In many flats the bath stands beside the washbasin, and one tap on the wall has to serve both, and a hand shower as well. These households need a wall-mounted bath and shower mixer with a swinging spout. A bather with one wet hand free should be able to set flow and temperature, send the water to spout or shower, and park the handset on the tap. The chosen outlet must stay chosen when the supply pressure is weak. Swinging the spout must not wind up the shower hose. Scale has to be cleaned out at home.

The tap replaces old ones on existing wall connectors, so their sizes are fixed. Hot is on the left.

The maker is a fittings factory with foundry, forge, presses, machine shop, tube and sheet working, moulding, joining and plating. Its suppliers cover castings, plastics, rubber, ceramics, springs, electronics and standard hardware.

| Need | Target or limit |
|---|---|
| Output | 30,000 a year |
| Wall connectors | two G3/4 male, flat-sealing, 150 mm apart |
| Shower hose | G1/2 nut, flat seal; cone at the handset end |
| Spout | outlet at least 250 mm from its pivot; swing at least 180° |
| Flow at 3 bar | bath at least 19 L/min; shower at least 10 L/min through a hose and handset that alone pass 20 |
| Supply | 0.5 to 6 bar, water up to 90 °C; proof pressure 25 bar |
| Hand force for flow and temperature | at most 20 N |
| Misuse | 30 N down on the spout's end; 30 N down on the parked handset; 100 N on the flow control; 3 Nm on the outlet selector |
| Mass | at most 1.9 kg |
| Factory cost | at most €35 |

---

## What the numbers ask for

- **Spout:** I plan a reach of 284 mm. 30 N at the outlet then tips the pivot with 30 × 0.284 = 8.5 Nm.
- **Proof pressure:** 25 bar on a 21 mm bore pushes with 2.5 × 346 = 866 N. Whatever closes such a bore needs a positive hold, so I use threads.
- **Flow:** 19 L/min is 317 cm³/s, or 6.3 m/s through an 8 mm port. Small ports will decide the flow.
- **Weak supply:** 0.5 bar gives only 2.5 N on an 8 mm port, too little to rely on for holding a selector.

## Four choices that fix the layout

| Question | Taken | Alternative | Why it loses |
|---|---|---|---|
| Flow and temperature | One lever on a 35 mm ceramic cartridge | Two screw valves | Each change of temperature needs two settings |
| Bath or shower | Ceramic disc turned by a knob | Plunger held up by water pressure | 2.5 N at 0.5 bar must also beat seal friction |
| Hose outlet | Fixed, through the middle of the spout's pivot | On the turning spout hub | The hose would wind up by 180° |
| Body | Cast with cored rooms | Forged solid and drilled | Filling the arms' rooms, about 700 mm² over 60 mm twice, adds 0.7 kg; drillings win back about 0.1 kg, so the tap passes 1.9 kg |

The cartridge stands upright in a tower with the lever on top. The knob faces the user below it, and the spout turns under the body.

## Five waters in one body

Hot and cold run through the two arms to the cartridge floor. Mixed water crosses a cored chamber to the diverter. Bath water drops through a second chamber into a gallery in the neck. The shower's way is drilled, with its own wall through that chamber. Cast walls are 2.6 mm.

The connectors need captive nuts, but a nut's 20.5 mm lip cannot pass a 23.8 mm sealing flange. So each flange belongs to a separate nipple, put through its nut and screwed into the body.

## The diverter and its 8 mm limit

A 10.1 mm disc rides on a crank pin 4.4 mm off the axis and covers one port at each end of 120° of turn. It overlaps the 8 mm bath port by 1.05 mm all round. It sweeps to 4.4 + 5.05 = 9.45 mm, and the shell round it has an inside radius of 9.55 mm. A bigger port needs a bigger disc, shell and boss, so I began with 8 mm, but its cost in flow is more than the brief allows.

Water presses the disc shut. A small spring keeps it seated when the supply is off. The shell stands on two legs, which set the squeeze of the 2 mm gasket at 0.4 mm however hard the nut is tightened. Three bays in the gasket take up displaced rubber beside the outlets.

## A spout that turns round a still hose

A nipple screwed into the neck carries the hose thread and never turns. Shower water runs down its bore. Bath water passes ten 4 mm holes (126 mm²) into a ring-shaped room in the hub, and from there into the spout at any angle.

Two acetal rings about 17 mm apart take the 8.5 Nm as 500 N each. Over the upper ring's shortest contact that is 500 / (32 × 2.9) = 5.4 MPa. The O-rings in their grooves are squeezed 20% when centred, and their friction holds the spout's angle.

The tube is 25 × 1 mm stock. The aerator screws on with an M22 thread, so its sleeve must be wider than 22 mm; at 25 mm it runs flush with the tube. The bend radius of 38 mm is 1.5 diameters.

## What the hand touches

The loop lever ends 74 mm in front of its pivot. At full lift its end is only 52 mm from the swing axis, so I order the cartridge to move at no more than 1 Nm, which is 19 N there. The cost aim decides the material. Zinc die casting gives the lever's socket, slot and hollow cup directly, where forged brass would need milling. Knob and handset holder follow.

The knob's stop is a rib in a notch of the body's collar, so forcing it does not load the crank.

## Materials and processes at 30,000 a year

| Pieces | Material and process | What it asks of the shape |
|---|---|---|
| Body | Brass CC754S, gravity die cast on sand cores, machined, chromed | Draft, even walls, stock on seats |
| Union nuts | Brass CW617N, turned from hexagon bar, chromed | Thread relief |
| Nipples, lock nut, diverter nut, shell, spindle, tip insert, aerator sleeve | CW617N bar, turned; some milled or broached | Open grooves, chamfers |
| Hub | CW617N, hot forged, machined, chromed | Draft, a shoulder for the tube |
| Spout tube | Brass C260, bent, chromed | Ductile metal, a straight end |
| Lever, knob, holder | Zinc, pressure die cast, chromed | Draft, thin walls |
| Dome, knob cap, plug | ABS, moulded, chromed | Even wall, hidden gate |
| Bearing rings | Acetal, moulded | Sunk gate scar |
| Diverter gasket | EPDM, moulded | Webs too narrow to die-cut |
| Disc spring | Stainless wire, coiled | Fits round the crank pin |

Bought in: mixing cartridge, diverter discs, aerator insert, O-rings, flat washers, screws, clip and pin.

## Building it up

1. Braze hub, tube and tip insert; then polish and plate them as one.
2. Put the inlet nipples through their nuts, screw them into the body with thread lock, and stretch the washers on.
3. Build the diverter on the bench, where a clip and the gasket's grip hold it together. Drop it over its pin and tighten the nut to 5 Nm. Fit knob, screw and cap.
4. Seat the cartridge; fit lock nut and dome.
5. Offer up the spout and screw the pivot nipple through it, with thread lock.
6. Fit lever, screw, plug, aerator and holder. Pressure-test every tap.

## Check against the brief

| Target | Verdict |
|---|---|
| 30,000 a year | Not shown: the processes suit it, but machine hours are still to be worked out |
| Wall connectors | Met: two G3/4 nuts at 150 mm, hot on the left |
| Shower hose | Met: G1/2, fixed outlet; tapered rest for the cone |
| Spout reach and swing | Met: 284 mm, over 250 mm; parallel to the wall on either side, 180° apart, the tube is still 43 mm in front of the nuts' open ends |
| Bath flow | Missed: estimated 17.6 L/min, to be tested. Before release the bath port and the narrow ports before it, still too small in the model that follows, must grow until a sample passes 19 L/min on test; by the estimate the way must lose at least 14% less pressure at the same flow (1 − (17.6 / 19)² = 0.14), at the price of a larger and heavier diverter |
| Shower flow | To be tested: estimated 12 L/min |
| Supply range and 25 bar proof | To be tested: estimated 75 MPa in the arms, against about 120 MPa yield; O-ring friction, not pressure, holds the selector |
| 20 N hand force | To be tested on cartridge samples |
| One wet hand | To be tested with users |
| Scale | Not shown: the aerator unscrews for cleaning, but its smooth round sleeve still lacks the flats a spanner needs |
| 30 N on spout | Strength met by calculation: 30 MPa at the pivot nipple's waist, 22 MPa in each inlet nipple (half of 30 N × 325 mm, over 223 mm³), 18 MPa in the tube, 5.4 MPa on the rings; the tube, softened by brazing, yields at about 75 MPa, hot acetal above 20 MPa. How far the rubber inlet washers let the tap tip is to be tested |
| 30 N on handset | To be tested: the hose cone wedges the open holder apart; if it gives, its ring must thicken |
| 100 N on lever | To be tested: the cartridge's own stops take 7.4 Nm |
| 3 Nm on knob | To be tested: 248 N on 1.15 × 2.1 mm of collar is 103 MPa, close to yield; a dented collar calls for a wider one |
| Mass | Met: about 1.65 kg calculated, under 1.9 kg; to be summed again once the diverter grows |
| €35 | Not costed, which must be done before release; served by zinc castings, stock tube, a standard cartridge and bare brass inside |

Weak spots still open:

- Machined webs round the diverter and its threaded collar go down to about 1.1 mm; any that leaks at 25 bar needs more metal.
- The squeezed gasket leaves the shower port an estimated 24 mm², under 5 mm across its narrow way. With the 4 mm holes, that is where coarse grit would lodge. Inlet strainers, still to be added, must keep it out.
- The diverter does not return to the bath when the water stops, so a handset lying in the bath can siphon back if the supply fails. The shower's way needs a check valve, still to be drawn.
- The spout has no stop but the wall; the buyer is to be asked whether that will do.

design.py (build123d, millimetres) builds the pieces and their assembly, and ends with product, the parts list, where each made piece names the folder of its shop programs. Part 1 of 2:

FILE: design.py
"""Wall bath and shower mixer with a swivel spout. The union nuts open at z = 0, toward the wall; on the wall, +y is up."""
from math import cos, radians, sin

from build123d import *


def polar(radius, *angles):
    return [(radius * cos(radians(a)), radius * sin(radians(a))) for a in angles]


# Outlines of round pieces are (diameter, z) corners; grooves are (root, start, width); hexagons are (flats, start, length).

# Standard faces
CENTRES = 150
G34, G34_CORE, G12, G12_CORE, G_PITCH = 26.44, 24.3, 20.96, 18.4, 1.814  # ISO 228: G3/4 wall connectors, G1/2 shower hose
AERATOR_THREAD = 22  # EN 246: M22 x 1
INLET_THREAD, LOCK_THREAD, BOSS_THREAD, PIVOT_THREAD, FINE_PITCH, LEAD, TAP_ROOM = 16, 36, 23, 24, 1, 0.7, 1.6
GRUB_D, GRUB_L, CAST_PLAY = 4, 5, 0.12
SEAL_LEAD, SEAL_RAMP, SEAL_LAND = 0.4, 0.7, 0.5  # 30 degree lead-in of an O-ring's bore, and the land before its groove

# Body
AXIS_Z, TOWER_D, TOWER_Y, NECK_D, NECK_Y, BLEND = 56, 42, 45.5, 35.5, -33, 11
ARM_W, ARM_H, ARM_EDGE, ARM_Z, ARM_SWEEP, ARM_END, ARM_L = 43, 30, 13, 33, 20, -2, 76
INLET_Z, INLET_BOSS_D = 14.5, 27
KNOB_Y, BOSS_D, BOSS_H = -10, 28, 21.5
WALL, ROOM_Z, CORED_PORT, CORED_NECK = 2.6, 22.5, 8, 21.5  # cored rooms
SEAT_S, SEAT_T, SPIGOT_D, SPIGOT_AF, SPIGOT_L, SPIGOT_NOTCH, NOTCH_W = 16, 3.6, 12, 9.5, 8.5, 4.9, 4.2  # square spigot for the holder

# Seat of the 35 mm ceramic cartridge
CART_D, CART_SEAT, CART_H, FLOOR_Y, STEM, STEM_H, STEM_ARM, LIFT, SWING = 35, 35.15, 27, 12.5, 9, 24, 12, 25, 45
PORT_D, PORT_L, PORT_X, PORT_FRONT, PORT_BACK = 9, 5, 8, 5.5, 8.4
PORTS = [(-PORT_X, -PORT_FRONT), (PORT_X, -PORT_FRONT), (0, PORT_BACK)]  # hot, cold, mixed
PEGS, PEG_D, PEG_L, FLOOR_T = [(side * 9.5, 10.5) for side in (-1, 1)], 3, 2, 4
PIN_H = TOWER_Y - FLOOR_Y

# Cored chambers for mixed and for bath water: outline from the diverter's axis, and roof above the main axis
MIXED_ROOM = [(-8.5, FLOOR_Y - FLOOR_T - KNOB_Y), (-8.5, 6.2), (-0.7, 6.2), (1.2, 1), (9, 1), (9, FLOOR_Y - FLOOR_T - KNOB_Y)], -1.5
BATH_ROOM = [(-13.5, 3.5), (-13.5, -14), (13.5, -14), (13.5, -3), (0, -3), (-2.5, 3.5)], 4.4

# Diverter cartridge, with heights above the main axis. Mixed water fills its shell and presses the moving disc on one outlet
SHELL_SEAT, DISC_FLOOR, SEAT_TOP, COLLAR_D, COLLAR_H, LUG_H, RIB_T, TURN = 21, 7, 20.2, 25.3, 29, 31.5, 4, 60
MIXED_D, BATH_D, SHOWER_D, MIXED_R, CRANK_R, SHOWER_R, MIXED_ANGLE, CRANK_ANGLE = 8.5, 8, 6, 6.2, 4.4, 5.4, 45, 240
MIXED_AT, BATH_AT, SHOWER_AT = *polar(MIXED_R, MIXED_ANGLE), *polar(CRANK_R, CRANK_ANGLE - TURN), *polar(SHOWER_R, CRANK_ANGLE + TURN)
WAYS = [(MIXED_D, MIXED_AT, -4), (BATH_D, BATH_AT, -1), (SHOWER_D, SHOWER_AT, -2)]  # diameter, place, lower end
CRANK_AT, KEY_AT, KEY_D, KEY_L, KEY_DEPTH = *polar(CRANK_R, CRANK_ANGLE), *polar(8.9, 125), 3, 8, 4
DISC_D, GASKET_T, SQUEEZE, FIXED_T, MOVING_D, MOVING_T = SHELL_SEAT - 0.2, 2, 0.4, 3, 10.1, 4
BAY_D, BAY_BLEND, BAYS = 4, 2, polar(6.2, 215, 280, 325)  # in the gasket, beside its outlets
SPRING_D, SPRING_WIRE, SPRING_COILS, SPRING_FREE, SPRING_L = 4.7, 0.4, 3, 5, 3.4  # keeps the disc seated while the water is off
FIXED_H = DISC_FLOOR + GASKET_T - SQUEEZE
MOVING_H = FIXED_H + FIXED_T
SPINDLE_H = MOVING_H + MOVING_T + SPRING_L
SPINDLE_BORE, SPINDLE_D, SPINDLE_L, HEAD_D, HEAD_T, THRUST_T = 8, 7.94, 24, 15.8, 1.7, 1
CRANK_D, CRANK_L, FLAT_Y, FLAT_L, SCREW_DEPTH = 3.5, SPRING_L + 2, 3, 7.5, 6.5
SPINDLE_OUT = [(HEAD_D, 0), (HEAD_D, HEAD_T), (SPINDLE_D, HEAD_T), (SPINDLE_D, SPINDLE_L - 0.4), (SPINDLE_D - 0.8, SPINDLE_L)]
SPINDLE_GROOVES, CLIP_GROOVE = [(5.6, z, 2) for z in (4.7, 9.2)], (5, 14.3, 0.75)
SHELL_D, SHELL_IN, HEAD_ROOM, SHELL_NECK, SHELL_STEP, SHELL_TOP, SHELL_L, LEG_W = SHELL_SEAT - 0.1, 19.1, 16.4, 11.3, 9, 16.5, 26.1, 5  # lengths from the floor
LEG_L, THRUST_AT, SHELL_GROOVE = MOVING_H - DISC_FLOOR, SPINDLE_H + HEAD_T + THRUST_T - DISC_FLOOR, (18.6, SHELL_STEP + 1, 2)
SHELL_OUT = [(SHELL_D - 0.4, 0), (SHELL_D, 0.4), (SHELL_D, SHELL_TOP), (SHELL_NECK, SHELL_TOP), (SHELL_NECK, SHELL_L - 0.4), (SHELL_NECK - 0.8, SHELL_L)]
SHELL_BORE = [(SHELL_IN, 0), (SHELL_IN, SHELL_STEP), (HEAD_ROOM, SHELL_STEP), (HEAD_ROOM, THRUST_AT), (SPINDLE_BORE + 0.8, THRUST_AT), (SPINDLE_BORE, THRUST_AT + 0.8), (SPINDLE_BORE, SHELL_L)]
GLAND_STEP, GLAND_TOP, GLAND_CORNERS, GLAND_BORE = COLLAR_H - DISC_FLOOR - SHELL_TOP, 9, 16, SHELL_NECK + 0.2  # its nut, tightened to 5 Nm
GLAND_OUT = [(BOSS_THREAD - 2 * LEAD, 0), (BOSS_THREAD, LEAD), (BOSS_THREAD, GLAND_STEP - LEAD), (BOSS_THREAD - 2 * LEAD, GLAND_STEP),
             (GLAND_CORNERS, GLAND_STEP), (GLAND_CORNERS, GLAND_TOP - 0.4), (GLAND_CORNERS - 0.8, GLAND_TOP)]
GLAND_HEX = (14, GLAND_STEP, GLAND_TOP - GLAND_STEP)

# Union, from the open end of the nut
NUT_AF, NUT_CORNERS, NUT_H = 30, 33, 14
LIP_D, LIP_Z, FLANGE_D, FLANGE_Z, PILOT_D, PILOT_Z, INLET_TOP, INLET_AF = 20.5, 12, 23.8, 10, 15.6, 8.8, 23.5, 10
NUT_RELIEF, INLET_RELIEF, INLET_SEAT = (26.8, 8.8, 2.7), (INLET_THREAD - 2 * LEAD, INLET_Z + SEAL_LAND, 2), (17, INLET_Z + SEAL_LAND + 2.2)
NUT_OUT = [(NUT_AF - 0.4, 0), (NUT_CORNERS, 1), (NUT_CORNERS, NUT_H - 1), (NUT_AF - 0.4, NUT_H)]
NUT_BORE = [(G34 + 0.8, 0), (G34, 0.4), (G34, LIP_Z - 0.5), (G34_CORE, LIP_Z - 0.5), (G34_CORE, LIP_Z), (LIP_D, LIP_Z), (LIP_D, NUT_H)]
INLET_OUT = [(PILOT_D, PILOT_Z), (PILOT_D, FLANGE_Z), (FLANGE_D, FLANGE_Z), (FLANGE_D, LIP_Z), (LIP_D - 0.3, LIP_Z), (LIP_D - 0.3, INLET_Z),
             (INLET_SEAT[0] - 0.2, INLET_Z), (INLET_SEAT[0] - 0.2, INLET_Z + 1), (INLET_THREAD, INLET_Z + 1), (INLET_THREAD, INLET_TOP - LEAD), (INLET_THREAD - 2 * LEAD, INLET_TOP)]

# Lock nut and dome, from the top of the tower
LOCK_FOOT, LOCK_STEP, LOCK_TOP, LOCK_CORNERS, LOCK_BORE = CART_H - PIN_H, 3.5, 7, 33.5, 27
LOCK_OUT = [(LOCK_THREAD - 2 * LEAD, LOCK_FOOT), (LOCK_THREAD, LOCK_FOOT + LEAD), (LOCK_THREAD, LOCK_STEP - LEAD), (LOCK_THREAD - 2 * LEAD, LOCK_STEP),
            (LOCK_CORNERS, LOCK_STEP), (LOCK_CORNERS, LOCK_TOP - 0.4), (LOCK_CORNERS - 0.8, LOCK_TOP)]
LOCK_HEX = (30, LOCK_STEP, LOCK_TOP - LOCK_STEP)
DOME_R = 20.5
DOME_H, DOME_WALL, DOME_OPENING, DOME_THREAD_L = 12.8, 1.5, 31, 5

# Swivel, from the face of the neck
HUB_TOP, HUB_END, RECESS_D, RECESS_Z, HOSE_END, HOSE_AF = -0.7, -29.5, 32, -23, -32.5, 12
SWIVEL_D, JOURNAL_D, PIVOT_FLANGE, SOCKET_L = 29, 28.6, 31.7, 8
RING_L, RING_FLAT, RING_SPLIT, RING_PLAY, UPPER_RING, LOWER_RING = 3.7, 15.3, 1.5, 0.1, -3.9, -21.2
PIVOT_TOP, GALLERY, NECK_SEAT = 8, 11, (25, SEAL_LAND + 2.2)
STUB_D, STUB_BORE, STUB_TOP, STUB_GROOVE, STUB_SEAT = 10.8, 6.5, 15, (8.6, 12, 2), (11, 16)  # carries the shower water through the gallery
LINK_D, LINK_X, LINK_L = 6.5, 2, KNOB_Y + SHOWER_AT[1] - NECK_Y  # from the stub's socket to the shower port
PIVOT_OUT = [(G12_CORE, HOSE_END), (G12, HOSE_END + 1.3), (G12, RECESS_Z), (PIVOT_FLANGE, RECESS_Z), (PIVOT_FLANGE, LOWER_RING - 0.1), (JOURNAL_D, LOWER_RING - 0.1),
             (JOURNAL_D, -0.4), (JOURNAL_D - 0.3, 0), (NECK_SEAT[0] - 0.2, 0), (NECK_SEAT[0] - 0.2, 1), (PIVOT_THREAD, 1), (PIVOT_THREAD, PIVOT_TOP - LEAD),
             (PIVOT_THREAD - 2 * LEAD, PIVOT_TOP), (STUB_D, PIVOT_TOP), (STUB_D, STUB_TOP - 0.3), (STUB_D - 0.6, STUB_TOP)]
PIVOT_BORE = [(HOSE_AF, HOSE_END), (HOSE_AF, -17), (STUB_BORE, -16), (STUB_BORE, STUB_TOP)]
SWIVEL_GROOVES = [(25.8, z, 2.5) for z in (-6.9, -16.2)]
HUB_PORT, HUB_PORT_AT, WAIST_W, BATH_HOLE_D, BATH_HOLE_R, BATH_HOLES = (16, 6), -10.3, 5.2, 4, 8.5, 10
WAIST, PIVOT_RELIEF, HOSE_RELIEF = (12.8, HUB_PORT_AT - WAIST_W / 2, WAIST_W), (PIVOT_THREAD - 2 * LEAD, SEAL_LAND, 2), (G12_CORE, RECESS_Z - 1.5, 1.5)
HUB_OUT = [(NECK_D - 0.6, HUB_END), (NECK_D, HUB_END + 0.3), (NECK_D, HUB_TOP - 0.3), (NECK_D - 0.6, HUB_TOP)]
HUB_BORE = [(RECESS_D + 0.5, HUB_END), (RECESS_D, HUB_END + 0.3), (RECESS_D, LOWER_RING + RING_L), (SWIVEL_D + 1.1, LOWER_RING + RING_L),
            (SWIVEL_D, LOWER_RING + RING_L + 0.95), (SWIVEL_D, UPPER_RING), (RECESS_D, UPPER_RING), (RECESS_D, HUB_TOP - 0.3), (RECESS_D + 0.5, HUB_TOP)]
HUB_RELIEF = [(SWIVEL_D + more, HUB_PORT_AT + z) for more, z in ((0, -3.4), (1, -2.6), (1, 2.6), (0, 3.4))]  # keeps the O-ring off the port

# Spout
TUBE_D, TUBE_WALL = 25, 1
BEND_R, BEND = 38, 76  # the tightest bend that this tube bears
TUBE_AT, TUBE_RUN, TUBE_TAIL, SWIVEL, SLEEVE_GAP, SLEEVE_L, BRANCH_BLEND = (HUB_TOP + HUB_END) / 2, 241.5, 4, 29, 0.3, 18, 1.2
BRANCH_L, BRANCH_END, BRANCH_BORE, BRANCH_FLOOR, BRAZE_PLAY = 21, 28, 20, 17.3, 0.1  # the hub's branch, from its axis
BRANCH_D, TUBE_MOUTH = TUBE_D - 2 * TUBE_WALL - BRAZE_PLAY, 23.2  # the mouth is bored round after bending
TIP_D, TIP_IN, TIP_COLLAR, TIP_L, TIP_BORE, TIP_RELIEF = TUBE_MOUTH - BRAZE_PLAY, 3.5, 0.8, 6, 17, (AERATOR_THREAD - 2 * LEAD, 0, 1.5)
TIP_OUT = [(TIP_D - 0.6, -TIP_COLLAR - TIP_IN), (TIP_D, 0.5 - TIP_COLLAR - TIP_IN), (TIP_D, -TIP_COLLAR), (TUBE_D, -TIP_COLLAR), (TUBE_D, 0),
           (AERATOR_THREAD, 0), (AERATOR_THREAD, TIP_L - LEAD), (AERATOR_THREAD - 2 * LEAD, TIP_L)]
AERATOR_D, AERATOR_AT, AERATOR_SEAT, SLEEVE_CORE = 20, 7.6, 11, AERATOR_THREAD - FINE_PITCH
SLEEVE_OUT = [(TUBE_D - 0.5, SLEEVE_GAP), (TUBE_D, SLEEVE_GAP + 0.25), (TUBE_D, SLEEVE_L - 0.6), (TUBE_D - 1.2, SLEEVE_L)]
SLEEVE_BORE = [(AERATOR_THREAD + 0.6, SLEEVE_GAP), (AERATOR_THREAD, SLEEVE_GAP + 0.3), (AERATOR_THREAD, AERATOR_AT), (SLEEVE_CORE, AERATOR_AT),
               (SLEEVE_CORE, AERATOR_SEAT), (AERATOR_D, AERATOR_SEAT), (AERATOR_D, SLEEVE_L - 1), (AERATOR_D + 2, SLEEVE_L)]

# Lever, from the stem's pin
CUP_D, RIM_H, RIM_SLANT, LEVER_TOP, LEVER_EDGE, GRUB_H, PLUG_D = 44, 8.5, 6.5, 41, 5, 19, 7.5
LOOP_W, LOOP_L, LOOP_UNDER, LOOP_EDGE, SLOT_W, SLOT_FROM, SLOT_TO, DISH_W, DISH_TOP = 28, 74, 34.3, 1.2, 12, 26.5, 68, 22.5, 39.5
CUP_WALL, ROOF_T, PLUG_HOLE, PLUG_PAD, PLUG_LEG, PLUG_BARB, SOCKET_FROM, SOCKET_FRONT, SOCKET_WALL = 1.4, 2.6, 5.5, 5, 2.4, 0.3, 13, STEM / 2 + GRUB_L, 2.2

# Knob, from its rim
KNOB_GAP, KNOB_H, KNOB_TOP_D, KNOB_WAIST, WAIST_H, KNOB_FLAT, KNOB_EDGE = 0.5, 28, 29.5, 23.5, 18.5, 12.3, 0.6
FIN_L, FIN_NECK, FIN_TIP, FIN_T, CAP_D = 32, 9, 13, 4, 18
WEB_UNDER, WEB_TOP, CAP_SEAT, CAP_LEG, CAP_BARB, NICK_W, NICK_T = 21, 23.5, 16, 3.5, 0.45, 3.5, 0.5

# Shower holder, from its seat; the bore narrows downward and takes the cone of a G1/2 hose nut
CLIP_AT, CLIP_D, CLIP_L, CLIP_BORE, CLIP_GAP = 23, 26.5, 19, (22.8, 21), 16.5
CLIP_STEM = [(0, 0, 19, 23), (6, 1.2, 17.5, 19), (12, 1.5, 17.5, 18), (18, 1.5, 16, 17.5)]  # ovals: along, drop, thick, wide
CLIP_GRUB = Pos(SPIGOT_L / 2, 0) * Rot(45, 0, 0)  # enters a notch in the spigot's corner; its key passes the union nut

UP = (Align.CENTER, Align.CENTER, Align.MIN)
DOWN = (Align.CENTER, Align.CENTER, Align.MAX)
CUT = Mode.SUBTRACT

MAIN = Pos(0, 0, AXIS_Z) * Rot(-90, 0, 0)
FLOOR, TOWER, NECK = (MAIN * Pos(0, 0, y) for y in (FLOOR_Y, TOWER_Y, NECK_Y))
DIVERTER = Pos(0, KNOB_Y, AXIS_Z)
ARM = Pos(CENTRES / 2, 0, ARM_Z) * Rot(0, ARM_SWEEP, 0)
SEAT = ARM * Pos(SEAT_S, 0, 0)
CLIP = SEAT * Rot(90, 0, 0)
INLETS = [Pos(side * CENTRES / 2, 0, 0) for side in (-1, 1)]
BRANCH = Pos(0, 0, TUBE_AT) * Rot(0, 90, 0)
MOUTH = Pos(TUBE_RUN, 0, -BEND_R) * Rot(0, BEND, 0) * Pos(TUBE_TAIL, 0, BEND_R) * Rot(0, 90, 0)


def lift(z):
    return Pos(0, 0, z)


def in_groove(groove):
    return lift(groove[1] + groove[2] / 2)


def lead_in(d, z):
    """Chamfered mouth of a bore that an O-ring enters."""
    return [(d + 2 * SEAL_LEAD, z), (d, z + SEAL_RAMP)]


def snap_leg(r, catch, barb, thick):
    """(radius, z) corners of a leg whose barb is ramped both ways, so that it can be prised out."""
    return [(r, 0), (r, catch), (r + barb, catch - barb), (r + barb, catch - barb - 0.3), (r - 0.2, catch - 2), (r - thick, catch - 2)]


def band(inner, outer, start, width):
    """Half section of a plain ring."""
    return profile([(outer, start), (outer, start + width)], inner)


def profile(outside, bore=0):
    """Half section of a round piece from (diameter, z) corners; the bore is such a list or one diameter."""
    bore = bore if isinstance(bore, list) else [(bore, outside[0][1]), (bore, outside[-1][1])]
    return Face(Wire.make_polygon([(d / 2, 0, z) for d, z in outside + bore[::-1]]))


def turned(outside, bore=0, grooves=()):
    with BuildPart() as p:
        revolve(profile(outside, bore))
        for root, start, width in grooves:
            revolve(band(root, max(outside)[0] + 1, start, width), mode=CUT)
    return p.part


def drilled(d, depth):
    """A hole along +z, with the drill's 140 degree point."""
    return turned([(d, 0), (d, depth)], [(0, 0), (0, depth + 0.18 * d)])


def hexagon_waste(flats, start, length):
    with BuildPart() as p:
        with BuildSketch(Plane.XY.offset(start)):
            Circle(flats)
            RegularPolygon(flats / 2, 6, major_radius=False, mode=CUT)
        extrude(amount=length)
    return p.part


def leg_waste(width):
    """Leaves two snap legs of a skirt."""
    with BuildPart() as p:
        with BuildSketch():
            Circle(CAP_D)
            Rectangle(2 * CAP_D, width, mode=CUT)
        extrude(amount=-10, taper=-1.5)
    return p.part


def notch(half_angle, lug, reach=20):
    """Room about +y in which a lug of that width swings half_angle each way."""
    apex, x, y = -lug / 2 / sin(radians(half_angle)), reach * sin(radians(half_angle)), reach * cos(radians(half_angle))
    return [(x, apex + y), (0, reach), (-x, apex + y), (0, apex)]


def arm(wall=0):
    """The right arm: an oval bar with a round end, or the room inside that wall."""
    w, h, r = ARM_W / 2 - wall, ARM_H / 2 - wall, ARM_EDGE - wall
    crown = ((w - r) ** 2 + h * h - r * r) / (2 * (h - r))
    with BuildPart() as p:
        with BuildSketch(Plane.YZ.offset(ARM_END)) as oval:
            with Locations((0, h - crown)):
                Circle(crown)
            with Locations((0, crown - h)):
                Circle(crown, mode=Mode.INTERSECT)
            fillet(oval.vertices(), r)
        extrude(amount=-ARM_L)
        revolve(split(oval.sketch, Plane.XZ, mode=Mode.PRIVATE), Axis((ARM_END, 0, 0), (0, 0, 1)), 180)
    return ARM * p.part


def barrel(wall=0):
    """Tower and neck with their ends left long, or the room inside that wall."""
    neck, tower = wall - NECK_D / 2, wall - TOWER_D / 2
    with BuildPart() as p:
        with BuildSketch(Plane.YZ.shift_origin((0, 0, AXIS_Z))):
            with BuildLine():
                swell = Spline((NECK_Y + 1, neck), (-12, tower), tangents=[(1, 0), (1, 0)])
                Polyline(swell @ 1, (TOWER_Y + 1.2, tower), (TOWER_Y + 3, 0), (NECK_Y - 3.5, 0), (NECK_Y - 2, neck), swell @ 0)
            make_face()
        revolve(axis=Axis((0, 0, AXIS_Z), (0, 1, 0)))
    return p.part


def body_skin():
    """The body's outside, with its ends left long."""
    with BuildPart() as p:
        add(barrel())
        add([arm(), arm().mirror(Plane.YZ)])
        fillet(p.edges(Select.NEW), BLEND)
        with BuildSketch(Plane.XZ.offset(-KNOB_Y).shift_origin(DIVERTER.position)):
            with BuildLine():
                flare = RadiusArc((BOSS_D / 2 + 3.5, 8), (BOSS_D / 2, BOSS_H), 32)
                Polyline(flare @ 1, (BOSS_D / 2 - 0.5, LUG_H + 1.5), (0, LUG_H + 1.5), (0, 8), flare @ 0)
            make_face()
        revolve(axis=Axis(DIVERTER.position, (0, 0, 1)))
        with Locations(*[at * Pos(0, 0, INLET_Z - 1.5) for at in INLETS]):
            Cone(INLET_BOSS_D / 2, INLET_BOSS_D / 2 + 3, 15, align=UP)
    return p.part


def chamber(outline, roof, wall=0):
    """A room under the diverter, or that room with its wall."""
    with BuildPart() as p:
        with BuildSketch(Plane(DIVERTER).offset(roof + wall)) as plan:
            Polygon(*outline, align=None)
            fillet(plan.vertices(), 2)
            offset(amount=wall)
        extrude(amount=-TOWER_D)
        if not wall:
            fillet(p.edges().group_by(Axis.Z)[-1], 1.5)
    return p.part

def water_rooms():
    """The cored rooms for hot, cold, mixed and bath water, with their necks up to the cartridge."""
    with BuildPart() as chambers:
        add([chamber(*MIXED_ROOM), chamber(*BATH_ROOM)])
        add(barrel(WALL + 0.1), mode=Mode.INTERSECT)
        with Locations(NECK):  # wall round the gallery
            add(turned([(TOWER_D, 0), (TOWER_D, GALLERY)], CORED_NECK), mode=CUT)
        with Locations(NECK * lift(GALLERY - 1)):  # walls round the shower's way
            Cylinder(STUB_SEAT[0] / 2 + WALL, STUB_SEAT[1] - GALLERY + WALL + 1, align=UP, mode=CUT)
        with Locations(DIVERTER * Pos(*SHOWER_AT, -LINK_D / 2 - WALL)):
            Cylinder(SHOWER_D / 2 + WALL, LUG_H, align=UP, mode=CUT)
    with BuildPart() as p:
        add(arm(WALL))
        for wall in (Plane.YZ.offset(WALL + 1), Plane.XY.offset(ROOM_Z)):
            split(bisect_by=wall)
        with Locations(FLOOR * lift(-FLOOR_T)):
            Cylinder(CART_D / 2 + 3, ARM_W, align=UP, mode=CUT)
        with BuildSketch(Plane.XY.offset(AXIS_Z - 2)):  # wall round the diverter
            with Locations((0, KNOB_Y - ARM_W / 2)):
                SlotCenterToCenter(ARM_W, SHELL_SEAT + 2 * WALL + 0.2, rotation=90)
        extrude(amount=LUG_H, mode=CUT)
        mirror(about=Plane.YZ)
        split(bisect_by=Plane(SEAT * Rot(0, -90, 0)).offset(SEAT_T))
        for room in (MIXED_ROOM, BATH_ROOM):
            add(chamber(*room, WALL), mode=CUT)
        add(chambers.part)
        with Locations(*[FLOOR * Pos(*at, 2) for at in PORTS]):
            Cylinder(CORED_PORT / 2, PORT_L + 2, align=DOWN)
    return p.part


def make_body():
    with BuildPart() as p:
        add(body_skin())
        for end in (Plane(TOWER), Plane.XZ.offset(-NECK_Y), Plane.YX.offset(-INLET_Z), Plane.XY.offset(AXIS_Z + LUG_H)):
            split(bisect_by=end, keep=Keep.BOTTOM)
        add(water_rooms(), mode=CUT)
        with Locations(*INLETS):
            add(turned([*lead_in(INLET_SEAT[0], INLET_Z), INLET_SEAT, (INLET_THREAD, INLET_SEAT[1]), (INLET_THREAD, ROOM_Z + 4)]), mode=CUT)
        # Tower
        with Locations(FLOOR):
            add(turned([(CART_SEAT, 0), (CART_SEAT, CART_H - 2), (LOCK_THREAD, CART_H - 2), (LOCK_THREAD, PIN_H)]), mode=CUT)
            with Locations(*PORTS):
                Cylinder(PORT_D / 2, PORT_L, align=DOWN, mode=CUT)
            with Locations(*PEGS):
                Cylinder(PEG_D / 2, PEG_L, align=DOWN, mode=CUT)
        # Diverter seat with its ports, collar and stop notch
        with Locations(DIVERTER):
            add(turned([(SHELL_SEAT, DISC_FLOOR), (SHELL_SEAT, SEAT_TOP - SEAL_RAMP), (SHELL_SEAT + 2 * SEAL_LEAD, SEAT_TOP), (BOSS_THREAD - 1, SEAT_TOP),
                        (BOSS_THREAD - 1, SEAT_TOP + TAP_ROOM), (BOSS_THREAD, SEAT_TOP + TAP_ROOM), (BOSS_THREAD, LUG_H)]), mode=CUT)
            add(turned([(BOSS_D + 2, BOSS_H), (BOSS_D + 2, LUG_H)], COLLAR_D), mode=CUT)
            for d, at, end in [*WAYS, (KEY_D, KEY_AT, DISC_FLOOR - KEY_DEPTH)]:
                with Locations(Pos(*at, DISC_FLOOR + 1) * Rot(180, 0, 0)):
                    add(drilled(d, DISC_FLOOR + 1 - end), mode=CUT)
        with BuildSketch(Plane(DIVERTER).offset(COLLAR_H)):
            Polygon(*notch(TURN, RIB_T), align=None)
        extrude(amount=LUG_H - COLLAR_H, mode=CUT)
        # Neck, with the gallery for the bath water and the socket for the shower's stub
        with Locations(NECK):
            add(turned([*lead_in(NECK_SEAT[0], 0), NECK_SEAT, (PIVOT_THREAD, NECK_SEAT[1]), (PIVOT_THREAD, GALLERY - TAP_ROOM), (PIVOT_THREAD - 1, GALLERY - TAP_ROOM),
                        (PIVOT_THREAD - 1, GALLERY), *lead_in(STUB_SEAT[0], GALLERY), STUB_SEAT]), mode=CUT)
            with Locations((LINK_X, 0)):
                add(drilled(LINK_D, LINK_L), mode=CUT)
        # Seat and square spigot of the shower holder, notched for its screw
        split(bisect_by=Plane(SEAT * Rot(0, -90, 0)))
        with BuildSketch(Plane(SEAT * Rot(0, 90, 0))):
            Circle(SPIGOT_D / 2)
            Rectangle(SPIGOT_AF, SPIGOT_AF, mode=Mode.INTERSECT)
        extrude(amount=SPIGOT_L)
        with Locations(CLIP * CLIP_GRUB * lift(SPIGOT_NOTCH)):
            Box(NOTCH_W, SPIGOT_D, GRUB_L, align=UP, mode=CUT)
    return p.part


def make_union_nut():
    with BuildPart() as p:
        add(turned(NUT_OUT, NUT_BORE))
        revolve(band(0, *NUT_RELIEF), mode=CUT)
        add(hexagon_waste(NUT_AF, 0, NUT_H), mode=CUT)
    return p.part


def make_inlet_nipple():
    with BuildPart() as p:
        add(turned(INLET_OUT, grooves=[INLET_RELIEF]))
        with BuildSketch():
            RegularPolygon(INLET_AF / 2, 6, major_radius=False)
        extrude(amount=INLET_TOP, mode=CUT)
    return p.part


def make_lock_nut():
    with BuildPart() as p:
        add(turned(LOCK_OUT, LOCK_BORE))
        add(hexagon_waste(*LOCK_HEX), mode=CUT)
    return p.part


def make_dome(threaded=True):
    with BuildPart() as p:
        Sphere(DOME_R, arc_size1=0, align=UP)
        with BuildPart(mode=CUT):
            Sphere(DOME_R - DOME_WALL)
            Cone(LOCK_THREAD / 2 - 0.52, LOCK_THREAD / 2 - 0.72, DOME_R, align=UP, mode=Mode.INTERSECT)
        Cylinder(DOME_OPENING / 2, DOME_R, align=UP, mode=CUT)
        split(bisect_by=Plane.XY.offset(DOME_H), keep=Keep.BOTTOM)
        if threaded:  # cut after moulding
            Cylinder(LOCK_THREAD / 2, DOME_THREAD_L, align=UP, mode=CUT)
    return p.part


def make_lever(tapped=True):
    middle, length = -(SLOT_FROM + SLOT_TO) / 2, SLOT_TO - SLOT_FROM
    roof, back = LEVER_TOP - ROOF_T, STEM / 2 + SOCKET_WALL
    with BuildPart() as p:
        # Top plate of cup and loop
        with BuildSketch(Plane.XY.offset(LOOP_UNDER)) as plan:
            with Locations((0, -LOOP_L / 2)):
                RectangleRounded(LOOP_W, LOOP_L, 11)
            Circle(CUP_D / 2)
            fillet(plan.vertices().filter_by_position(Axis.Y, -CUP_D / 2, -LOOP_W / 2), 2)
        extrude(amount=LEVER_TOP - LOOP_UNDER)
        fillet(p.edges().group_by(Axis.Z)[-1], LEVER_EDGE)
        fillet(p.edges().group_by(Axis.Z)[0], LOOP_EDGE)
        # Cup, with its rim cut higher at the back
        Cone(CUP_D / 2 - 0.35, CUP_D / 2 - 0.02, LOOP_UNDER + LOOP_EDGE + 0.3, align=UP)
        with BuildPart(mode=CUT) as room:
            Cone(CUP_D / 2 - CUP_WALL, CUP_D / 2 - CUP_WALL - 0.65, roof, align=UP)
            fillet(room.edges().group_by(Axis.Z)[-1], 3)
            with Locations((0, PLUG_PAD - CUP_D, SOCKET_FROM)):  # pad behind the plug
                Cone(CUP_D / 2, CUP_D / 2 + 0.7, roof, align=UP, mode=CUT)
        split(bisect_by=Plane(Pos(0, 0, RIM_H) * Rot(RIM_SLANT, 0, 0)))
        # Slot, dished from below
        with BuildSketch(Plane.XY.offset(LOOP_UNDER)):
            with Locations((0, middle + 0.3)):
                RectangleRounded(DISH_W, length + 6, 10)
        with BuildSketch(Plane.XY.offset(DISH_TOP)) as slot:
            with Locations((0, middle)):
                RectangleRounded(SLOT_W, length, 5)
        loft(mode=CUT)
        extrude(slot.sketch, amount=2, mode=CUT)
        fillet(p.faces().sort_by(Axis.Z)[-1].inner_wires().edges(), 0.8)
        # Socket for the cartridge's 9 mm stem
        with BuildSketch(Plane.XY.offset(SOCKET_FROM)):
            with Locations((0, (back - SOCKET_FRONT) / 2)):
                RectangleRounded(2 * back, back + SOCKET_FRONT, SOCKET_WALL)
        extrude(amount=roof - SOCKET_FROM + 0.5, taper=-0.8)
        with BuildSketch(Plane.XY.offset(STEM_H)):
            Rectangle(STEM + CAST_PLAY, STEM + CAST_PLAY)
        extrude(amount=SOCKET_FROM - STEM_H, taper=-0.6, mode=CUT)
        add(turned([(STEM - 0.4, STEM_H), (STEM - 1.2, roof)]), mode=CUT)
        if tapped:
            with Locations(Pos(0, 0, GRUB_H) * Rot(90, 0, 0)):
                add(turned([(GRUB_D, 0), (GRUB_D, SOCKET_FRONT + 1), (PLUG_HOLE, SOCKET_FRONT + 1), (PLUG_HOLE, CUP_D)]), mode=CUT)
    return p.part


def make_plug():
    r = PLUG_HOLE / 2 - 0.06
    with BuildPart() as p:
        with BuildSketch(Plane.XZ):
            with BuildLine():
                under = Polyline((PLUG_D / 2, 0), *snap_leg(r, 0.2 - PLUG_PAD, PLUG_BARB, 0.92), (r - 1.05, 0.3), (0, 0.3), (0, 1.8))
                Spline(under @ 1, under @ 0, tangents=[(1, 0), (0.15, -1)])
            make_face()
        revolve()
        add(leg_waste(PLUG_LEG), mode=CUT)
    return p.part


def port_plate(thickness, play):
    """Outline of the fixed disc and its gasket: two outlets, an open inlet, and notches for the shell's legs and the pin."""
    with BuildPart() as p:
        with BuildSketch():
            Circle(DISC_D / 2)
            Rectangle(LEG_W + 2 * play, SHELL_SEAT, mode=CUT)
            Circle(SHELL_IN / 2 - play)
            for d, at, _ in WAYS[1:]:
                with Locations(at):
                    Circle(d / 2, mode=CUT)
            for d, (x, y) in ((MIXED_D, MIXED_AT), (KEY_D + 0.15, KEY_AT)):
                SlotCenterPoint((2 * x, 2 * y), (x, y), d, mode=CUT)
        extrude(amount=thickness)
    return p.part


def make_gasket():
    """Grips between the shell's legs, and so keeps the discs in. Its bays take the squeezed rubber and keep the outlets clear."""
    with BuildPart() as p:
        add(port_plate(GASKET_T, -0.2))
        with Locations(*BAYS):
            Cylinder(BAY_D / 2, GASKET_T, align=UP, mode=CUT)
        fillet(p.edges(Select.NEW).filter_by(Axis.Z), BAY_BLEND)
    return p.part


def make_shell():
    """Its rim clamps the fixed disc, and two legs that stand on the body's floor set the gasket's squeeze."""
    with BuildPart() as p:
        add(turned(SHELL_OUT, SHELL_BORE, [SHELL_GROOVE]))
        with BuildSketch():
            Circle(SHELL_SEAT)
            Rectangle(LEG_W, 2 * SHELL_D, mode=CUT)
        extrude(amount=LEG_L, mode=CUT)
    return p.part


def make_diverter_nut():
    with BuildPart() as p:
        add(turned(GLAND_OUT, GLAND_BORE))
        add(hexagon_waste(*GLAND_HEX), mode=CUT)
    return p.part


def make_spindle():
    floor = SPINDLE_L - SCREW_DEPTH
    with BuildPart() as p:
        add(turned(SPINDLE_OUT, grooves=[*SPINDLE_GROOVES, CLIP_GROOVE]))
        with Locations(CRANK_AT):  # crank that carries the moving disc
            Cylinder(CRANK_D / 2, CRANK_L, align=DOWN)
        with Locations((0, FLAT_Y + 1, SPINDLE_L)):
            Box(8, 2, FLAT_L, align=DOWN, mode=CUT)
        add(turned([(3.3, floor - 1.5), (3.3, floor), (4, floor), (4, SPINDLE_L)]), mode=CUT)  # M4
    return p.part


def make_spring():
    return turned([(SPRING_D, 0), (SPRING_D, SPRING_L)], SPRING_D - 2 * SPRING_WIRE)


def make_knob():
    r, skirt, hub = KNOB_TOP_D / 2, COLLAR_D + 1, WEB_UNDER - FLAT_L + 1
    with BuildPart() as p:
        with BuildSketch(Plane.XZ):
            with BuildLine():
                side = Spline((BOSS_D / 2, 7), (KNOB_WAIST / 2, WAIST_H), (r, KNOB_H - 2), tangents=[(0, 1), (0, 1), (0.7, 0.7)])
                Polyline(side @ 1, (r, KNOB_H), (0, KNOB_H), (0, 0), (BOSS_D / 2, 0), side @ 0)
            make_face()
        revolve()
        with BuildSketch(Plane.XY.offset(KNOB_H)):
            with BuildLine():
                flank = FilletPolyline((8, r - 3.5), (FIN_NECK / 2 - 0.5, r + 1.5), (FIN_TIP / 2, FIN_L), radius=6)
                mirror([flank, Line((0, 0), flank @ 0)], Plane.YZ)
                ThreePointArc(flank @ 1, (0, FIN_L + 0.4), (-FIN_TIP / 2, FIN_L))
            make_face()
        extrude(amount=FIN_T, dir=(0, 0, -1))
        with BuildSketch(Plane.XY.offset(WAIST_H)):  # flattened side opposite the fin
            Circle(r + 1)
            with Locations((0, 80 - KNOB_FLAT)):
                Circle(80, mode=CUT)
        extrude(amount=KNOB_H, mode=CUT)
        fillet(p.edges().group_by(Axis.Z)[-1], KNOB_EDGE)
        # Skirt's room, stop rib, hub with a flat and windows for the cap's legs
        with BuildPart(mode=CUT) as room:
            add(turned([(skirt, 0), (skirt - 0.3, 10), (20, 14), (19.5, WEB_UNDER)], [(0, 0), (0, hub), (11, hub), (11.5, WEB_UNDER)]))
            fillet(room.edges().group_by(Axis.Z)[-1], 0.4)
            with BuildSketch(Plane.XY.offset(COLLAR_H - BOSS_H - KNOB_GAP + 0.4)):
                with Locations((0, COLLAR_D / 2)):
                    Rectangle(RIB_T - 0.1, 4)
            extrude(amount=7, taper=-1.5, mode=CUT)
        with BuildSketch(Plane.XY.offset(WEB_UNDER)):
            Circle((SPINDLE_D + CAST_PLAY) / 2)
            with Locations((0, FLAT_Y + CAST_PLAY / 2 + 1)):
                Rectangle(SPINDLE_BORE, 2, mode=CUT)
        extrude(amount=hub - WEB_UNDER, taper=-0.6, mode=CUT)
        add(turned([(4.5, WEB_UNDER), (4.7, WEB_TOP), (CAP_SEAT, WEB_TOP), (CAP_SEAT + 0.2, KNOB_H)]), mode=CUT)
        with BuildSketch(Plane.XY.offset(WEB_UNDER)):
            Circle(CAP_SEAT / 2)
            Circle(CAP_SEAT / 2 - 1.8, mode=CUT)
            Rectangle(CAP_D, CAP_LEG + 0.4, mode=Mode.INTERSECT)
        extrude(amount=WEB_TOP - WEB_UNDER, mode=CUT)
        with Locations((0, CAP_SEAT / 2, KNOB_H)):  # nick for prising the cap off
            Box(NICK_W, CAP_D - CAP_SEAT + 2, NICK_T, align=DOWN, mode=CUT)
    return p.part


def make_cap():
    r = CAP_SEAT / 2 - 0.06
    with BuildPart() as p:
        with BuildSketch(Plane.XZ):
            with BuildLine():
                under = Polyline((CAP_D / 2, 0), *snap_leg(r, WEB_UNDER - KNOB_H, CAP_BARB, 0.95), (r - 1.25, 0.4), (0, 1.1), (0, 2.6))
                Spline(under @ 1, (CAP_D / 2 - 1.2, 1.4), under @ 0, tangents=[(1, 0), (0.15, -1)])
            make_face()
        revolve()
        add(leg_waste(CAP_LEG), mode=CUT)
    return p.part

def make_pivot_nipple():
    with BuildPart() as p:
        add(turned(PIVOT_OUT, PIVOT_BORE, [*SWIVEL_GROOVES, STUB_GROOVE, WAIST, PIVOT_RELIEF, HOSE_RELIEF]))
        with BuildSketch(Plane.XY.offset(HUB_PORT_AT)):
            with PolarLocations(BATH_HOLE_R, BATH_HOLES):
                Circle(BATH_HOLE_D / 2)
        extrude(amount=GALLERY - HUB_PORT_AT, mode=CUT)
        with BuildSketch(Plane.XY.offset(HOSE_END)):
            RegularPolygon(HOSE_AF / 2 + 0.03, 6, major_radius=False)
        extrude(amount=SOCKET_L, mode=CUT)
    return p.part


def hub_skin(outline, branch):
    """The hub's barrel with the branch for the tube blended on."""
    with BuildPart() as p:
        add(turned(outline))
        add(BRANCH * Rot(0, 0, 90) * turned([(TUBE_D, 0), *branch]))
        fillet(p.edges(Select.NEW), BRANCH_BLEND)
    return p.part


def make_hub():
    with BuildPart() as p:
        add(hub_skin(HUB_OUT, [(TUBE_D, BRANCH_L), (BRANCH_D, BRANCH_L), (BRANCH_D, BRANCH_END - 0.4), (BRANCH_D - 0.8, BRANCH_END)]))
        with Locations(BRANCH * lift(BRANCH_FLOOR)):
            Cylinder(BRANCH_BORE / 2, BRANCH_END, align=UP, mode=CUT)
        add(turned(HUB_BORE), mode=CUT)
        revolve(profile(HUB_RELIEF), mode=CUT)
        with BuildSketch(Plane.YZ):
            with Locations((0, HUB_PORT_AT)):
                SlotOverall(*HUB_PORT)
        extrude(amount=NECK_D, mode=CUT)
    return p.part


def make_bearing_ring():
    """Split, so that it lies against the hub's recess and only its wall sets the play."""
    with BuildPart() as p:
        Cylinder((RECESS_D - RING_PLAY) / 2, RING_L, align=UP)
        Hole((JOURNAL_D + RING_PLAY) / 2)
        split(bisect_by=Plane.YZ.offset(RING_FLAT), keep=Keep.BOTTOM)  # sinks the gate's scar
        with Locations((RING_FLAT, 0)):
            Box(RING_L, RING_SPLIT, RING_L, align=UP, mode=CUT)
    return p.part


def make_tube():
    with BuildPart() as p:
        with BuildLine(Plane.XZ):
            run = Line((BRANCH_L, 0), (TUBE_RUN, 0))
            elbow = JernArc(run @ 1, run % 1, BEND_R, -BEND)
            Line(elbow @ 1, elbow @ 1 + (elbow % 1) * TUBE_TAIL)
        with BuildSketch(Plane.YZ.offset(BRANCH_L)):
            Circle(TUBE_D / 2)
            Circle(TUBE_D / 2 - TUBE_WALL, mode=CUT)
        sweep()
        with Locations(MOUTH):
            Cylinder(TUBE_MOUTH / 2, TIP_IN + 0.3, align=DOWN, mode=CUT)
    return p.part


def make_tip():
    return turned(TIP_OUT, TIP_BORE, [TIP_RELIEF])


def make_sleeve():
    return turned(SLEEVE_OUT, SLEEVE_BORE)


def holder_socket():
    """Takes the square spigot."""
    with BuildPart() as p:
        for along, play in ((0, 0.35), (SPIGOT_L + 0.7, CAST_PLAY)):
            with BuildSketch(Plane.YZ.offset(along)):
                RectangleRounded(SPIGOT_AF + play, SPIGOT_AF + play, 1)
        loft(ruled=True)
    return p.part


def make_holder(tapped=True):
    with BuildPart() as p:
        add(turned([(CLIP_D - 1, -CLIP_L / 2), (CLIP_D, 0), (CLIP_D - 0.4, CLIP_L / 2)]).moved(Pos(CLIP_AT, 0)))
        fillet(p.edges().filter_by(GeomType.CIRCLE).filter_by(lambda e: abs(e.center().Z) > 1), 0.8)
        for along, drop, thick, wide in CLIP_STEM:
            with BuildSketch(Plane.YZ.offset(along)):
                with Locations((-drop, 0)):
                    Ellipse(thick / 2, wide / 2)
        loft()
        with Locations((CLIP_AT, 0)):
            Cone(CLIP_BORE[0] / 2, CLIP_BORE[1] / 2, CLIP_L, mode=CUT)
        for y, half in ((6, CLIP_GAP / 2 - 1), (14, CLIP_GAP / 2 + 4)):  # flared gap for the hose, with rounded lips
            with BuildSketch(Plane((CLIP_AT, y, 0), (1, 0, 0), (0, -1, 0))):
                with BuildLine():
                    lip = Spline((half + 2, -10), (half + 0.4, -6.5), (half, 0), (half + 0.4, 6.5), (half + 2, 10))
                    mirror([lip, Line(lip @ 0, (0, -10)), Line(lip @ 1, (0, 10))], Plane.YZ)
                make_face()
        loft(mode=CUT)
        fillet(p.edges(Select.LAST).filter_by(lambda e: e.length > CLIP_L / 2 and e.center().Y > 6), 0.6)
        add(holder_socket(), mode=CUT)
        if tapped:
            with Locations(CLIP_GRUB):
                Cylinder(GRUB_D / 2, CLIP_D / 2, align=UP, mode=CUT)
    return p.part


# Bought parts, with seals drawn unsqueezed
def make_cartridge_housing():
    """Housing, base and fixed disc of the cartridge."""
    with BuildPart() as p:
        add(turned([(CART_D - 0.2, 0), (CART_D - 0.2, CART_H), (23.6, CART_H), (23.6, 38)], [(0, 0), (0, 12), (32.4, 12), (32.4, 25.5), (21, 25.5), (21, 38)]))
        with Locations(*PORTS):
            Cylinder(4, 9, align=UP, mode=CUT)
            add(turned([(13.6, 0), (13.6, 1.15)], 9.6), mode=CUT)
        with BuildSketch(Plane.XY.offset(3)):
            Circle(10.2)
            Circle(6.2, mode=CUT)
            Rectangle(3.6, 22, mode=CUT)
            with Locations((0, 5)):
                Rectangle(22, 14, mode=CUT)
            with Locations((0, 2.2)):
                Circle(4.6)
        extrude(amount=9, mode=CUT)
        with Locations(*PEGS):
            Cylinder(PEG_D / 2 - 0.15, PEG_L - 0.3, align=DOWN)
        with BuildSketch(Plane.XY.offset(35)):
            Polygon(*notch(SWING, 5), align=None)
        extrude(amount=3, mode=CUT)
    return p.part


def make_cartridge_disc():
    """Moving disc in its carrier, shut."""
    with BuildPart() as p:
        with Locations((0, 2.5, 12)):
            Cylinder(13.5, 8, align=UP)
        with Locations((0, 0, 20)):
            Box(12, 12, 3.5, align=UP)
        with BuildSketch(Plane.XY.offset(12)):
            with Locations((0, 2.5)):
                SlotOverall(16, 11, rotation=90)
        extrude(amount=5.5, mode=CUT)
        with Locations((0, 0, 18.7)):
            Box(7.2, 4.1, 5, align=UP, mode=CUT)
    return p.part


def make_cartridge_holder():
    with BuildPart() as p:
        add(turned([(30, 20.05), (30, 25.45), (20.85, 25.45), (20.85, 38)]))
        with Locations((0, 10.3, 35.2)):
            Box(5, 2.4, 2.8, align=UP)
        with Locations((0, 0, 20)):
            Box(12.1, 32, 3.7, align=UP, mode=CUT)
        with Locations((0, 0, PIN_H)):
            for tilt in (0, -LIFT):
                Box(STEM + 0.1, STEM + 0.04, 25, rotation=(tilt, 0, 0), mode=CUT)
            Cylinder(1.53, 19, rotation=(0, 90, 0), mode=CUT)
    return p.part


def make_cartridge_stem():
    with BuildPart() as p:
        with Locations((0, 0, STEM_H)):
            Box(STEM, STEM, STEM_H + 5, align=DOWN)
        Box(7, 2.4, STEM_ARM, align=DOWN)
        Cylinder(1.5, 18.6, rotation=(0, 90, 0))
        with Locations((0, 0, -STEM_ARM)):
            Cylinder(2, 7, rotation=(0, 90, 0))
    return p.part


def make_fixed_disc():
    return port_plate(FIXED_T, 0.1)


def make_moving_disc():
    with BuildPart() as p:
        Cylinder(MOVING_D / 2, MOVING_T, align=UP)
        with Locations((0, 0, MOVING_T)):
            Cylinder(CRANK_D / 2 + 0.05, 2.4, align=DOWN, mode=CUT)
    return p.part


def make_pin():
    return turned([(KEY_D - 0.6, 0), (KEY_D, 0.3), (KEY_D, KEY_L - 0.3), (KEY_D - 0.6, KEY_L)])


def make_aerator():
    with BuildPart() as p:
        add(turned([(20.8, 0), (20.8, 3.4), (19.8, 3.4), (19.8, 10)], [(15, 0), (17.6, 7.5), (0, 7.5), (0, 9.4), (17.6, 9.4), (17.6, 10)]))
        with BuildSketch(Plane.XY.offset(7.5)):
            Circle(0.6)
            for radius, count, length in ((2.2, 8, 1.3), (4.4, 16, 1.7), (7.2, 26, 2.4)):
                with PolarLocations(radius, count):
                    Rectangle(length, 0.8 if radius < 3 else 1)
        extrude(amount=2, mode=CUT)
    return p.part


def make_washer(bore, outside, thickness):
    return turned([(outside, 0), (outside, thickness)], bore)


def make_o_ring(bore, cord):
    return Torus((bore + cord) / 2, cord / 2)


def make_grub():
    with BuildPart() as p:
        add(turned([(0.76 * GRUB_D, -GRUB_L), (GRUB_D, 0.12 * GRUB_D - GRUB_L), (GRUB_D, 0)]))
        with BuildSketch():
            RegularPolygon(GRUB_D / 4, 6, major_radius=False)
        extrude(amount=-0.39 * GRUB_L, mode=CUT)
    return p.part


def make_knob_screw():
    with BuildPart() as p:
        add(turned([(3.1, -8), (4, -7.5), (4, 0), (8, 0), (8, 1.4), (4.9, 3.1)]))
        with BuildSketch(Plane.XY.offset(1.3)):
            Rectangle(4, 1)
            Rectangle(1, 4)
        extrude(amount=2, mode=CUT)
    return p.part


def make_e_clip():
    with BuildPart() as p:
        with BuildSketch():
            Circle(5.5)
            Circle(2.5, mode=CUT)
            with Locations((4, 0)):
                Rectangle(8, 4.2, mode=CUT)
        extrude(amount=0.7)
    return p.part


if __name__ == "__main__":
    spout = NECK * Rot(0, 0, SWIVEL - 90)
    tip = spout * lift(TUBE_AT) * MOUTH * lift(TIP_COLLAR)
    shell, spindle, knob = (DIVERTER * lift(h) for h in (DISC_FLOOR, SPINDLE_H, BOSS_H + KNOB_GAP))
    grub = TOWER * lift(GRUB_H) * Rot(90, 0, 0)
    union_nut, inlet_nipple = make_union_nut(), make_inlet_nipple()
    assembly = Compound(children=[
        Location() * make_body(),  # Body-1
        *[at * Rot(0, 0, angle) * union_nut for at, angle in zip(INLETS, (18, 12))],  # Union nut
        *[at * inlet_nipple for at in INLETS],  # Inlet nipple
        *[at * in_groove(INLET_RELIEF) * make_o_ring(14.5, 1.5) for at in INLETS],  # Inlet O-ring
        *[at * lift(FLANGE_Z - 2) * make_washer(15, 24, 2) for at in INLETS],  # Inlet washer
        FLOOR * make_cartridge_housing(),  # Cartridge housing-1
        FLOOR * make_cartridge_disc(),  # Cartridge disc-1
        FLOOR * make_cartridge_holder(),  # Cartridge holder-1
        TOWER * make_cartridge_stem(),  # Cartridge stem-1
        *[FLOOR * Pos(*at, 0.55) * make_o_ring(10, 1.5) for at in PORTS],  # Port seal
        TOWER * make_lock_nut(),  # Lock nut-1
        TOWER * make_dome(),  # Dome-1
        TOWER * make_lever(),  # Lever-1
        grub * lift(SOCKET_FRONT) * make_grub(),  # Lever screw-1
        grub * lift(CUP_D / 2 - 0.12) * make_plug(),  # Plug-1
        shell * Pos(*KEY_AT, -KEY_DEPTH) * make_pin(),  # Diverter pin-1
        shell * lift(-SQUEEZE / 2) * make_gasket(),  # Diverter gasket-1
        DIVERTER * lift(FIXED_H) * make_fixed_disc(),  # Fixed disc-1
        DIVERTER * Pos(*CRANK_AT, MOVING_H) * make_moving_disc(),  # Moving disc-1
        spindle * Pos(*CRANK_AT, -SPRING_L) * make_spring(),  # Disc spring-1
        spindle * make_spindle(),  # Spindle-1
        spindle * lift(HEAD_T) * make_washer(8.2, 13, THRUST_T),  # Thrust washer-1
        *[spindle * in_groove(g) * make_o_ring(5.5, 1.5) for g in SPINDLE_GROOVES],  # Spindle O-ring
        spindle * lift(CLIP_GROOVE[1]) * make_e_clip(),  # Spindle clip-1
        shell * make_shell(),  # Diverter shell-1
        shell * in_groove(SHELL_GROOVE) * make_o_ring(18.5, 1.5),  # Shell O-ring-1
        shell * lift(SHELL_TOP) * make_diverter_nut(),  # Diverter nut-1
        knob * make_knob(),  # Knob-1
        knob * lift(WEB_TOP) * make_knob_screw(),  # Knob screw-1
        knob * lift(KNOB_H) * make_cap(),  # Knob cap-1
        NECK * make_pivot_nipple(),  # Pivot nipple-1
        NECK * in_groove(STUB_GROOVE) * make_o_ring(8.5, 1.5),  # Stub O-ring-1
        NECK * in_groove(PIVOT_RELIEF) * make_o_ring(22.5, 1.5),  # Neck O-ring-1
        *[NECK * in_groove(g) * make_o_ring(25.5, 2) for g in SWIVEL_GROOVES],  # Swivel O-ring
        *[NECK * lift(z) * make_bearing_ring() for z in (UPPER_RING, LOWER_RING)],  # Bearing ring
        spout * make_hub(),  # Hub-1
        spout * lift(TUBE_AT) * make_tube(),  # Spout tube-1
        tip * make_tip(),  # Tip insert-1
        tip * lift(AERATOR_AT - 1.8) * make_washer(15, 20.8, 2),  # Aerator washer-1
        tip * lift(AERATOR_AT) * make_aerator(),  # Aerator-1
        tip * make_sleeve(),  # Aerator sleeve-1
        CLIP * make_holder(),  # Shower holder-1
        CLIP * CLIP_GRUB * lift(SPIGOT_NOTCH + GRUB_L) * make_grub(),  # Holder screw-1
    ])

    def made(folder, material, finish):
        return {"folder": folder, "material": material, "finish": finish}

    def threaded(piece, *threads):
        """Threads as (male, diameter, pitch, from z, to z, place)."""
        return {**piece, "threads": [{"male": male, "d": d, "pitch": pitch, "from": (at * lift(a)).position, "to": (at * lift(b)).position} for male, d, pitch, a, b, at in threads]}

    def seal(name):
        return {"bought": name, "material": "rubber EPDM", "finish": "black rubber"}

    def stainless(name):
        return {"bought": name, "material": "stainless steel 304", "finish": "stainless steel"}

    def put(copies, way, travel=40):
        return {"put": copies.split(", "), "from": way, "travel": travel}

    own, brass, cartridge = Location(), "brass CW617N", "ceramic mixer cartridge 35 mm"
    up, down, front, back = [0, 1, 0], [0, -1, 0], [0, 0, 1], [0, 0, -1]
    outward, outlet, along_arm = Plane(spout).x_dir, Plane(tip).z_dir, Plane(SEAT).x_dir
    hot, cold = ((at * lift(11)).position for at in INLETS)
    bath, shower = (tip * lift(3)).position, (NECK * lift(HOSE_END + 2)).position
    product = {
        "name": "Wall bath and shower mixer tap",
        "yearly": 30000,
        "pieces": {
            "Body": threaded(made("body", "brass CC754S", "chrome"), *[(False, INLET_THREAD, FINE_PITCH, INLET_Z, ROOM_Z, at) for at in INLETS],
                             (False, LOCK_THREAD, FINE_PITCH, PIN_H, CART_H - 2, FLOOR), (False, BOSS_THREAD, FINE_PITCH, LUG_H, SEAT_TOP + TAP_ROOM, DIVERTER),
                             (False, PIVOT_THREAD, FINE_PITCH, NECK_SEAT[1], GALLERY - TAP_ROOM, NECK)),
            "Union nut": threaded(made("union_nut", brass, "chrome"), (False, G34, G_PITCH, 0, NUT_RELIEF[1], own)),
            "Inlet nipple": threaded(made("inlet_nipple", brass, "brass"), (True, INLET_THREAD, FINE_PITCH, INLET_TOP, sum(INLET_RELIEF[1:]), own)),
            "Lock nut": threaded(made("lock_nut", brass, "brass"), (True, LOCK_THREAD, FINE_PITCH, LOCK_FOOT, LOCK_STEP, own)),
            "Dome": threaded(made("dome", "ABS", "chrome"), (False, LOCK_THREAD, FINE_PITCH, 0, DOME_THREAD_L, own)),
            "Lever": made("lever", "zinc", "chrome"),
            "Plug": made("plug", "ABS", "chrome"),
            "Diverter gasket": made("gasket", "rubber EPDM", "black rubber"),
            "Spindle": made("spindle", brass, "brass"),
            "Disc spring": made("spring", "stainless steel 304", "stainless steel"),
            "Diverter shell": made("shell", brass, "brass"),
            "Diverter nut": threaded(made("diverter_nut", brass, "brass"), (True, BOSS_THREAD, FINE_PITCH, 0, GLAND_STEP, own)),
            "Knob": made("knob", "zinc", "chrome"),
            "Knob cap": made("cap", "ABS", "chrome"),
            "Pivot nipple": threaded(made("pivot_nipple", brass, "chrome"), (True, PIVOT_THREAD, FINE_PITCH, PIVOT_TOP, sum(PIVOT_RELIEF[1:]), own),
                                     (True, G12, G_PITCH, HOSE_END, HOSE_RELIEF[1], own)),
            "Bearing ring": made("bearing_ring", "acetal (POM)", "black plastic"),
            "Hub": made("hub", brass, "chrome"),
            "Spout tube": made("tube", "brass C260", "chrome"),

            "Tip insert": threaded(made("tip", brass, "chrome"), (True, AERATOR_THREAD, FINE_PITCH, TIP_L, TIP_RELIEF[2], own)),
            "Aerator sleeve": threaded(made("sleeve", brass, "chrome"), (False, AERATOR_THREAD, FINE_PITCH, SLEEVE_GAP, AERATOR_AT, own)),
            "Shower holder": made("holder", "zinc", "chrome"),
            "Cartridge housing": {"bought": cartridge, "material": "PPS-GF40", "finish": "#e6dfc8 plastic", "grams": 22},  # with its base and fixed ceramic disc
            "Cartridge disc": {"bought": cartridge, "material": "alumina ceramic", "finish": "white plastic", "grams": 11},  # with its acetal carrier
            "Cartridge holder": {"bought": cartridge, "material": "acetal (POM)", "finish": "white plastic", "grams": 7},
            "Cartridge stem": {"bought": cartridge, "material": "stainless steel 304", "finish": "stainless steel", "grams": 12},
            "Fixed disc": {"bought": "ceramic diverter disc 21 mm, ported", "material": "alumina ceramic", "finish": "white plastic", "grams": 2},
            "Moving disc": {"bought": "ceramic valve disc 10 mm", "material": "alumina ceramic", "finish": "white plastic", "grams": 1},
            "Aerator": {"bought": "aerator insert M22, flow class D", "material": "acetal (POM)", "finish": "dark grey plastic", "grams": 2},
            "Thrust washer": {"bought": "PTFE washer 8.2 x 13 x 1", "material": "PTFE", "finish": "white plastic"},
            "Inlet washer": seal("flat seal G3/4, 24 x 15 x 2"),  # without a strainer
            "Aerator washer": seal("flat seal M22, 20.8 x 15 x 2"),
            "Inlet O-ring": seal("ORING 14.5x1.5"),
            "Port seal": seal("ORING 10x1.5"),
            "Spindle O-ring": seal("ORING 5.5x1.5"),
            "Shell O-ring": seal("ORING 18.5x1.5"),
            "Stub O-ring": seal("ORING 8.5x1.5"),
            "Neck O-ring": seal("ORING 22.5x1.5"),
            "Swivel O-ring": seal("ORING 25.5x2"),

            "Lever screw": stainless("ISO4026 M4x5"),
